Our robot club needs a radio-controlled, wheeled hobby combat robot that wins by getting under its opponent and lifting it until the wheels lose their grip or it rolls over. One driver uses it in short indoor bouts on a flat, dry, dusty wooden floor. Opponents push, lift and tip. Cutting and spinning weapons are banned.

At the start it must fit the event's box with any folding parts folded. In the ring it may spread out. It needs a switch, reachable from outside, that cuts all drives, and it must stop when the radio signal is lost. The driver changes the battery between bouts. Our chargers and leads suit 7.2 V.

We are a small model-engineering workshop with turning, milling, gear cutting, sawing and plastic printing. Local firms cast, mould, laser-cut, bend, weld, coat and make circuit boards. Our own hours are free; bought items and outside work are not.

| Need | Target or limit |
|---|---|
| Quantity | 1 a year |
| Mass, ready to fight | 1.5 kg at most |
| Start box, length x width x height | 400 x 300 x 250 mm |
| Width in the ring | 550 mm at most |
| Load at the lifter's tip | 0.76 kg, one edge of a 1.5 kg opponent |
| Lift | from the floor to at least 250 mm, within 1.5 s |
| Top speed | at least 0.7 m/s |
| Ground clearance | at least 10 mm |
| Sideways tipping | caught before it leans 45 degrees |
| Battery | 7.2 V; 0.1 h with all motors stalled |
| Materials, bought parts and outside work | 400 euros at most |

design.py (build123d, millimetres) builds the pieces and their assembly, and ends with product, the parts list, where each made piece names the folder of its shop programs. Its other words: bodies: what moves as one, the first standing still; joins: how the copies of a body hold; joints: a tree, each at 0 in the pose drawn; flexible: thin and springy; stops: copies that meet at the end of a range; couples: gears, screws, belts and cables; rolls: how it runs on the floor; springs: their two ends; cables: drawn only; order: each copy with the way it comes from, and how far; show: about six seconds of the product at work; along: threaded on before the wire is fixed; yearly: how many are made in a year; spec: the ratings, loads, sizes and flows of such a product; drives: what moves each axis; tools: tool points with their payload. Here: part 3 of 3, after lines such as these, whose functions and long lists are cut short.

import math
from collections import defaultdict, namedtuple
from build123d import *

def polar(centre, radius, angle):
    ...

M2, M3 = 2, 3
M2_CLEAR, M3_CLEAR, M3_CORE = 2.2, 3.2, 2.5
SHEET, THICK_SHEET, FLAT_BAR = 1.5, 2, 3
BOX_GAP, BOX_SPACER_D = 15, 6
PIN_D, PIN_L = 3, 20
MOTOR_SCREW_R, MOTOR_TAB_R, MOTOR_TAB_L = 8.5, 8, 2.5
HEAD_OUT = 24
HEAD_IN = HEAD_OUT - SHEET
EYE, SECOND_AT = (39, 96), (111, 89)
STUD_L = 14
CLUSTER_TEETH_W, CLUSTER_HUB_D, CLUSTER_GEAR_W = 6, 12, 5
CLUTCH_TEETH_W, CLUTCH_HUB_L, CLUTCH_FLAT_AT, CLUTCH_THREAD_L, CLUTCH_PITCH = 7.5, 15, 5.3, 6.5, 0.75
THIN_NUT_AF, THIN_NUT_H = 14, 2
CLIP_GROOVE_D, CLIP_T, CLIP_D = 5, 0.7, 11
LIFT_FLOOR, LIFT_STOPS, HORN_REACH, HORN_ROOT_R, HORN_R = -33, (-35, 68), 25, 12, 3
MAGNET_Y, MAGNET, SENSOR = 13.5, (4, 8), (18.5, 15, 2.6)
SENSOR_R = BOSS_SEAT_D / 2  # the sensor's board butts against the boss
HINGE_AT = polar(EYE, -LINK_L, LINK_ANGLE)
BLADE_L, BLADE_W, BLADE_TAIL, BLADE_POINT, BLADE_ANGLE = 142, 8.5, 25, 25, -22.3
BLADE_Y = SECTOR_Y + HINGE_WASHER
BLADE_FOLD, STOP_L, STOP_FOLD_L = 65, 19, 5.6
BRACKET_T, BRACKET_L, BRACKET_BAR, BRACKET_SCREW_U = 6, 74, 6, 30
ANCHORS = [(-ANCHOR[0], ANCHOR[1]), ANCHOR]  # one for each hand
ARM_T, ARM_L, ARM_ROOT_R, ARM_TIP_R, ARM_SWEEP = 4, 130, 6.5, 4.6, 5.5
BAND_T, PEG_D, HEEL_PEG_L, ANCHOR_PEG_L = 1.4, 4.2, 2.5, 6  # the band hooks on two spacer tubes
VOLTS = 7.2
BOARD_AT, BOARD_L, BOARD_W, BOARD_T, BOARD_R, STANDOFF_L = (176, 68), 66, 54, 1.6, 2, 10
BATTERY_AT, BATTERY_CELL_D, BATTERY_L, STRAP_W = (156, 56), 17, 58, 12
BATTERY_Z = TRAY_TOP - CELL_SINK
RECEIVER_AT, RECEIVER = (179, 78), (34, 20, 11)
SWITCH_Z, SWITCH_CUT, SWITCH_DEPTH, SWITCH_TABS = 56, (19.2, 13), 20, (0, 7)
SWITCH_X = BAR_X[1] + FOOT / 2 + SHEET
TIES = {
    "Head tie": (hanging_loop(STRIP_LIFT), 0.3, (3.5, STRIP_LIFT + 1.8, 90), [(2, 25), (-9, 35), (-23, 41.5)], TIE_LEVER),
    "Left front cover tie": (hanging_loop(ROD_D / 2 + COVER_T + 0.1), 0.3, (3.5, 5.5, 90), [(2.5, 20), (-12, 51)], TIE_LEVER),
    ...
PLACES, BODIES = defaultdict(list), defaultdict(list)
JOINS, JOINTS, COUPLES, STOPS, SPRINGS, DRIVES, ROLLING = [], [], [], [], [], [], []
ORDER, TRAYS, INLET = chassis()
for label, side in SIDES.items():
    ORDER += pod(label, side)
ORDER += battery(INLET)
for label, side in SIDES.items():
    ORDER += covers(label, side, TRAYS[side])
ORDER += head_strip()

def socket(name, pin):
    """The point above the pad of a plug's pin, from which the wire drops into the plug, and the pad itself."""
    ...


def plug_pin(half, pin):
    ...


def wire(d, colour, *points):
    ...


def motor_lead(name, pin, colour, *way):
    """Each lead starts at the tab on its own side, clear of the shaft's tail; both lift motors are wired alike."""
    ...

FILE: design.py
CABLES = [
    *(wire(1.9, colour, (BATTERY_AT[0] + BATTERY_L / 2, BATTERY_AT[1] + BATTERY_CELL_D * (pin - 1), BATTERY_Z + BATTERY_CELL_D / 2), (194 + 3 * pin, 40 + 14 * pin, 46), (197 + 3 * pin, 40 + 6 * pin, 63 + 3 * pin),
           (195 + pin, 30 + 2 * pin, 72 + 5 * pin), plug_pin(1, pin)) for pin, colour in enumerate(("black", "red"))),
    *(wire(1.9, colour, plug_pin(-1, pin), (162 - 3 * pin, 30 + pin, 70 + 3 * pin), (160 - 3 * pin, 31 + pin, 60), (163 - 3 * pin, 22, 54), (166 - 3 * pin, 5, 48), (169 - 3 * pin, -15, 48), (174 - 3 * pin, -32, 53),
           (190, -48 - 5 * pin, 67), *socket("battery", pin)) for pin, colour in enumerate(("black", "red"))),
    *(wire(1.9, "red", (SWITCH_X - SWITCH_DEPTH + 1, tab, SWITCH_Z), (165 - 4 * pin, tab - 7, 56), (166 - 4 * pin, -24, 57), (174 - 4 * pin, -42, 66), (191, -65 - 5 * pin, 69), *socket("switch", pin))
      for pin, tab in enumerate(SWITCH_TABS)),
    motor_lead("lift 1", 0, "red", (139, -18.5, 64), (147, -26, 58), (160, -40, 63)),
    motor_lead("lift 1", 1, "black", (150.5, -17.5, 68), (151, -20.5, 61), (153, -27, 59), (163, -39, 64)),
    motor_lead("lift 2", 0, "red", (163, -19.5, 85), (169.5, -19.2, 78), (169.5, -19.2, 68), (170.5, -20.5, 62), (173, -26, 59), (182, -39, 63)),
    motor_lead("lift 2", 1, "black", (158, -19.5, 106), (170, -19.2, 92), (172.5, -19.2, 78), (172.5, -19.2, 68), (175, -21, 61), (177.5, -27, 58.5), (185, -39, 63)),
    motor_lead("left drive", 0, "blue", (130, -49, 73), (148, -62, 76), (157, -88, 72), (170, -92, 64)),
    motor_lead("left drive", 1, "blue", (130, -48, 61), (146, -60, 70), (159, -86, 68), (173, -88, 65)),
    motor_lead("right drive", 0, "blue", (128, 42, 68), (140, 24, 57), (141, -24, 50), (148, -38, 61)),
    motor_lead("right drive", 1, "yellow", (126, 42, 57), (137, 24, 54), (144, -24, 49), (151, -37, 60)),
    wire(2.6, "black", (RECEIVER_AT[0] - RECEIVER[0] / 2 - 5, -HEAD_OUT - RECEIVER[2] / 2, RECEIVER_AT[1]), (146, -38, 81), (143, -62, 82), (152, -82, 77), (160, -89, 67), *socket("receiver", 2)),
    wire(2.2, "grey", (EYE[0] + SENSOR_R + SENSOR[0] + 4, HEAD_IN - SENSOR[2] - 1.2, EYE[1]), (84, 19, 94), (94, 19.2, 80), (94, 19.2, 66), (106, 16, 54), (130, 6, 49), (152, -12, 47.5), (157, -26, 48.5),
         (166, -46, 66), (178, -78, 72), (189, -89, 67), *socket("sensor", 1)),
]

AL_SHEET, AL_ROD, AL_HARD = "aluminium 5052-H32", "aluminium 6061-T6", "aluminium 7075-T6"
ACETAL, STEEL, BRASS = "acetal (POM)", "steel C45", "brass C360"
BARE, BLACK, WHITE, FROSTED = "aluminium", "black plastic", "white plastic", "frosted clear plastic"
MOTOR_NAME = "brushed DC motor 260, 7.2 V, 12000 rpm, 13 mN m and 2.4 A stalled, with 100 nF suppressor"
BEARING_NAME, SWITCH_NAME = "ball bearing MR126ZZ 6 x 12 x 4", "KCD1 snap-in power switch, 21 x 15, on-off, 10 A"


def made(folder, material, finish, **more):
    return {"folder": folder, "material": material, "finish": finish, **more}


def bought(name, material, finish, grams, **more):
    return {"bought": name, "material": material, "finish": finish, "grams": grams, **more}


def tapped(length, d=M3, pitch=0.5, at=(0, 0), start=0):
    return {"male": False, "d": d, "pitch": pitch, "from": [*at, start], "to": [*at, start + length]}


product = {
    "name": "Eight-wheeled lance lifter, a hobby combat robot",
    "yearly": 1,
    "pieces": {
        "Head plate": made("head_plate", AL_SHEET, BARE),
        "Pod plate": made("pod_plate", AL_SHEET, BARE),
        "Gearbox plate": made("gearbox_plate", AL_SHEET, BARE),
        "Motor plate": made("motor_plate", AL_SHEET, BARE),
        "Switch plate": made("switch_plate", AL_SHEET, BARE),
        "Outer plate": made("outer_plate", ACETAL, BLACK),
        "Prong": made("prong", AL_HARD, BARE),
        "Fin": made("fin", ACETAL, WHITE),
        "Root link": made("root_link", AL_HARD, BARE),
        "Blade": made("blade", AL_HARD, BARE),
        "Blade stop": made("blade_stop", AL_HARD, BARE),
        "Sector": made("sector", AL_HARD, BARE),
        "Blade bush": made("blade_bush", BRASS, "brass"),
        "Arm bush": made("arm_bush", AL_HARD, BARE),
        "Side arm": made("side_arm", "PC", FROSTED),
        "Arm bracket": made("arm_bracket", "PC", FROSTED, threads=[tapped(BRACKET_T, at=at, start=-BRACKET_T / 2) for at in ANCHORS]),
        "White wheel": made("smooth_wheel", ACETAL, WHITE),
        "Black wheel": made("smooth_wheel", ACETAL, BLACK),
        "Notched wheel": made("notched_wheel", ACETAL, WHITE),
        "White tyre": made("tyre", "silicone", "#dcdad4 rubber"),
        "Grey tyre": made("tyre", "silicone", "#6e7074 rubber"),
        "Wheel gear": made("wheel_gear", ACETAL, WHITE),
        "Idler": made("idler", ACETAL, WHITE),
        "Drive gear": made("drive_gear", ACETAL, BLACK),
        "Gear collar": made("gear_collar", ACETAL, BLACK),
        "Axle sleeve": made("axle_sleeve", AL_HARD, BARE),
        "Gearbox gear": made("gearbox_gear", ACETAL, WHITE),
        "Output gear": made("output_gear", AL_HARD, BARE),
        "First gearbox pinion": made("first_gearbox_pinion", BRASS, "brass"),
        "Second gearbox pinion": made("second_gearbox_pinion", BRASS, "brass"),
        "Drive shaft": made("drive_shaft", STEEL, "steel"),
        "Boss": made("boss", AL_ROD, "black anodised"),
        "Head spacer": made("head_spacer", AL_ROD, BARE),
        "Strut": made("strut", AL_ROD, BARE),
        "Second axle": made("second_axle", AL_HARD, BARE),
        "Third axle": made("third_axle", AL_HARD, BARE),
        "Stop collar": made("stop_collar", AL_HARD, BARE),
        "Motor post": made("motor_post", AL_HARD, BARE),
        "First shaft": made("first_shaft", AL_HARD, BARE),
        "Pivot shaft": made("pivot_shaft", AL_HARD, BARE),
        "Cluster pinion": made("cluster_pinion", AL_HARD, BARE),
        "Clutch pinion": made("clutch_pinion", STEEL, "steel"),
        "Clutch plate": made("clutch_plate", AL_HARD, BARE),
        "First gear": made("first_gear", ACETAL, WHITE),

        "Second gear": made("second_gear", ACETAL, WHITE),
        "Third gear": made("third_gear", ACETAL, WHITE),
        "Cross bar": made("cross_bar", AL_ROD, BARE),
        "Foot": made("foot", AL_ROD, BARE),
        "Rear weight": made("rear_weight", STEEL, "steel"),
        "Board tray": made("board_tray", ACETAL, BLACK),
        "Battery tray": made("battery_tray", ACETAL, BLACK),
        "Controller board": made("controller_board", "FR4", "red plastic"),
        "Left front cover": made("left_front_cover", "PP", FROSTED, flexible=True),
        "Right front cover": made("right_front_cover", "PP", FROSTED, flexible=True),
        "Left rear cover": made("left_rear_cover", "PP", FROSTED, flexible=True),
        "Right rear cover": made("right_rear_cover", "PP", FROSTED, flexible=True),
        "Head strip": made("head_strip", "PP", FROSTED, flexible=True),
        "Motor": bought(MOTOR_NAME, "steel", "zinc steel", 27, threads=[tapped(-3, M2, 0.4, (x, 0)) for x in (-MOTOR_SCREW_R, MOTOR_SCREW_R)]),
        "Motor shaft": bought(MOTOR_NAME, "steel", "steel", 1),
        "Motor pinion": bought("motor pinion, module 0.5, 14 teeth, 4 wide, for a 2 mm shaft", "brass", "brass", 1.3),
        "Bearing outer ring": bought(BEARING_NAME, "steel", "steel", 1.1),
        "Bearing inner ring": bought(BEARING_NAME, "steel", "steel", 0.6),
        "Bush 4": bought("flanged plain bush 4 x 5.5 x 4, flange 9.5, plastic", "filled pa6 with solid lubricant", "dark grey plastic", 0.12),
        "Bush 6": bought("flanged plain bush 6 x 8 x 4, flange 12, plastic", "filled pa6 with solid lubricant", "dark grey plastic", 0.22),
        "Gear pin": {"bought": f"ISO2338 {PIN_D}x{PIN_L}"},
        "Disc spring": bought("disc spring DIN 2093 C, 25 x 12.2 x 0.7, 600 N", "spring steel 51CrV4", "blackened steel", 2.05, flexible=True),
        "Clutch nut": bought("thin panel nut M12x0.75, hexagon 14, 2 thick, brass", "brass", "nickel", 1.07, threads=[tapped(THIN_NUT_H, CLUSTER_HUB_D, CLUTCH_PITCH)]),
        "Clip": {"bought": f"DIN6799 {CLIP_GROOVE_D}", "flexible": True},
        "Gearbox spacer": bought("aluminium round spacer M3 x 15, threaded, outside 6", "aluminium", BARE, 0.9, threads=[tapped(BOX_GAP)]),
        "Heel peg": bought(f"spacer tube {M3_CLEAR} x {PEG_D} x {HEEL_PEG_L}, nickel-plated brass", "brass", "nickel", 0.12),
        "Anchor peg": bought(f"spacer tube {M3_CLEAR} x {PEG_D} x {ANCHOR_PEG_L}, nickel-plated brass", "brass", "nickel", 0.3),
        "Standoff": bought("hexagon standoff M3 x 10, female-female, 5.5 across flats, aluminium", "aluminium", BARE, 0.5, threads=[tapped(STANDOFF_L)]),
        "Battery": bought("NiMH battery pack, 6 x 2/3A cells, 7.2 V 1100 mAh, with XT30 lead", "steel", "dark green plastic", 112),
        "Battery strap": bought("hook-and-loop strap 12 x 200", "fabric", "black fabric", 1.5, flexible=True),
        "Receiver": bought("2.4 GHz radio receiver, 3 channels, 5 V, with fail-safe", "ABS", BLACK, 6),
        "Angle sensor": bought("linear Hall sensor module SS49E, 5 V, 6 mA", "FR4", BLACK, 1.5),
        "Sensor magnet": {"bought": f"MAGNET {MAGNET[0]}x{MAGNET[1]}"},
        "Battery socket": bought("XT30U male connector, 15 A", "pa66", "yellow plastic", 0.8),
        "Battery plug": bought("XT30U female connector, 15 A", "pa66", "yellow plastic", 0.9),
        "Grommet": bought("rubber grommet strip for 1.5 sheet, 140 long", "rubber EPDM", "black rubber", 0.6),
        "Cable clip": bought("self-adhesive cable clip 10 x 8, nylon", "pa66", WHITE, 0.2),
        "Heel insert": bought("knurled heat-set insert M3 x 4 for a 4 mm hole", "brass", "brass", 0.25, threads=[tapped(ARM_T)]),
        "Washer": {"bought": "ISO7089 M3"},
        "Switch": bought(SWITCH_NAME, "pa66", BLACK, 3),
        "Switch rocker": bought(SWITCH_NAME, "pa66", BLACK, 1),
        "Elastic cord": bought("elastic cord 2.5 mm, braided, wound on at 30 % stretch", "rubber", "black rubber", 2),
        "Rubber band": bought("rubber band 1.4 mm, 5.5 across when slack", "rubber NR", "#d09a30 rubber", 0.05),
        **{name: bought("releasable cable tie 2.5 x 100, nylon, 80 N", "pa66", WHITE if "cover" in name or "Head" in name else BLACK, 0.3, flexible=True) for name in TIES},
        **{f"Screw M3x{length}": {"bought": f"ISO7380 M3x{length}", "finish": "blackened steel"} for length in (6, 8, 12, 16, 18)},
        **{f"Screw M2x{length}": {"bought": f"ISO4762 M2x{length}", "finish": "blackened steel"} for length in (4, 8)},
        "Tip screw": {"bought": "ISO7045 M3x6", "finish": "zinc steel"},
        "Stud": {"bought": f"ROD M3x{STUD_L}"},
        "Nut": {"bought": "ISO4032 M3", "finish": "zinc steel"},
        "Lock nut": {"bought": "ISO10511 M3", "finish": "zinc steel"},
        "White washer": bought("large washer ISO7093 M3, 9 x 0.8, nylon", "pa66", WHITE, 0.05),
    },
    "bodies": {"frame": BODIES["frame"], **BODIES},
    "joins": JOINS,
    "joints": JOINTS,
    "couples": COUPLES,
    "stops": STOPS,
    "springs": SPRINGS,
    "drives": DRIVES,
    "rolls": {"along": [-1, 0, 0], "wheels": ROLLING},
    "tools": [{"on": "Blade-1", "at": [polar(HINGE_AT, -BLADE_L, BLADE_ANGLE)[0], BLADE_Y + FLAT_BAR / 2, polar(HINGE_AT, -BLADE_L, BLADE_ANGLE)[1]], "payload_kg": 0.76}],
    "cables": CABLES,
    "order": ORDER,
    "show": [
        {"move": {"left arm fold": 95, "right arm fold": 95, "blade fold": BLADE_FOLD}, "seconds": 0.8},  # folded by hand for the start; band and cord open them
        {"move": {"left arm fold": 0, "right arm fold": 0, "blade fold": 0}, "seconds": 0.6},
        {"move": {"lift": LIFT_FLOOR}, "seconds": 0.7},
        {"move": {"roll": 250}, "seconds": 1.4},
        {"move": {"lift": 60}, "seconds": 1.1},
        {"move": {"roll": 0, "lift": 0}, "seconds": 1.4},
    ],
    "spec": {"grams": 1400, "volts": VOLTS, "run_hours": 0.1},
}
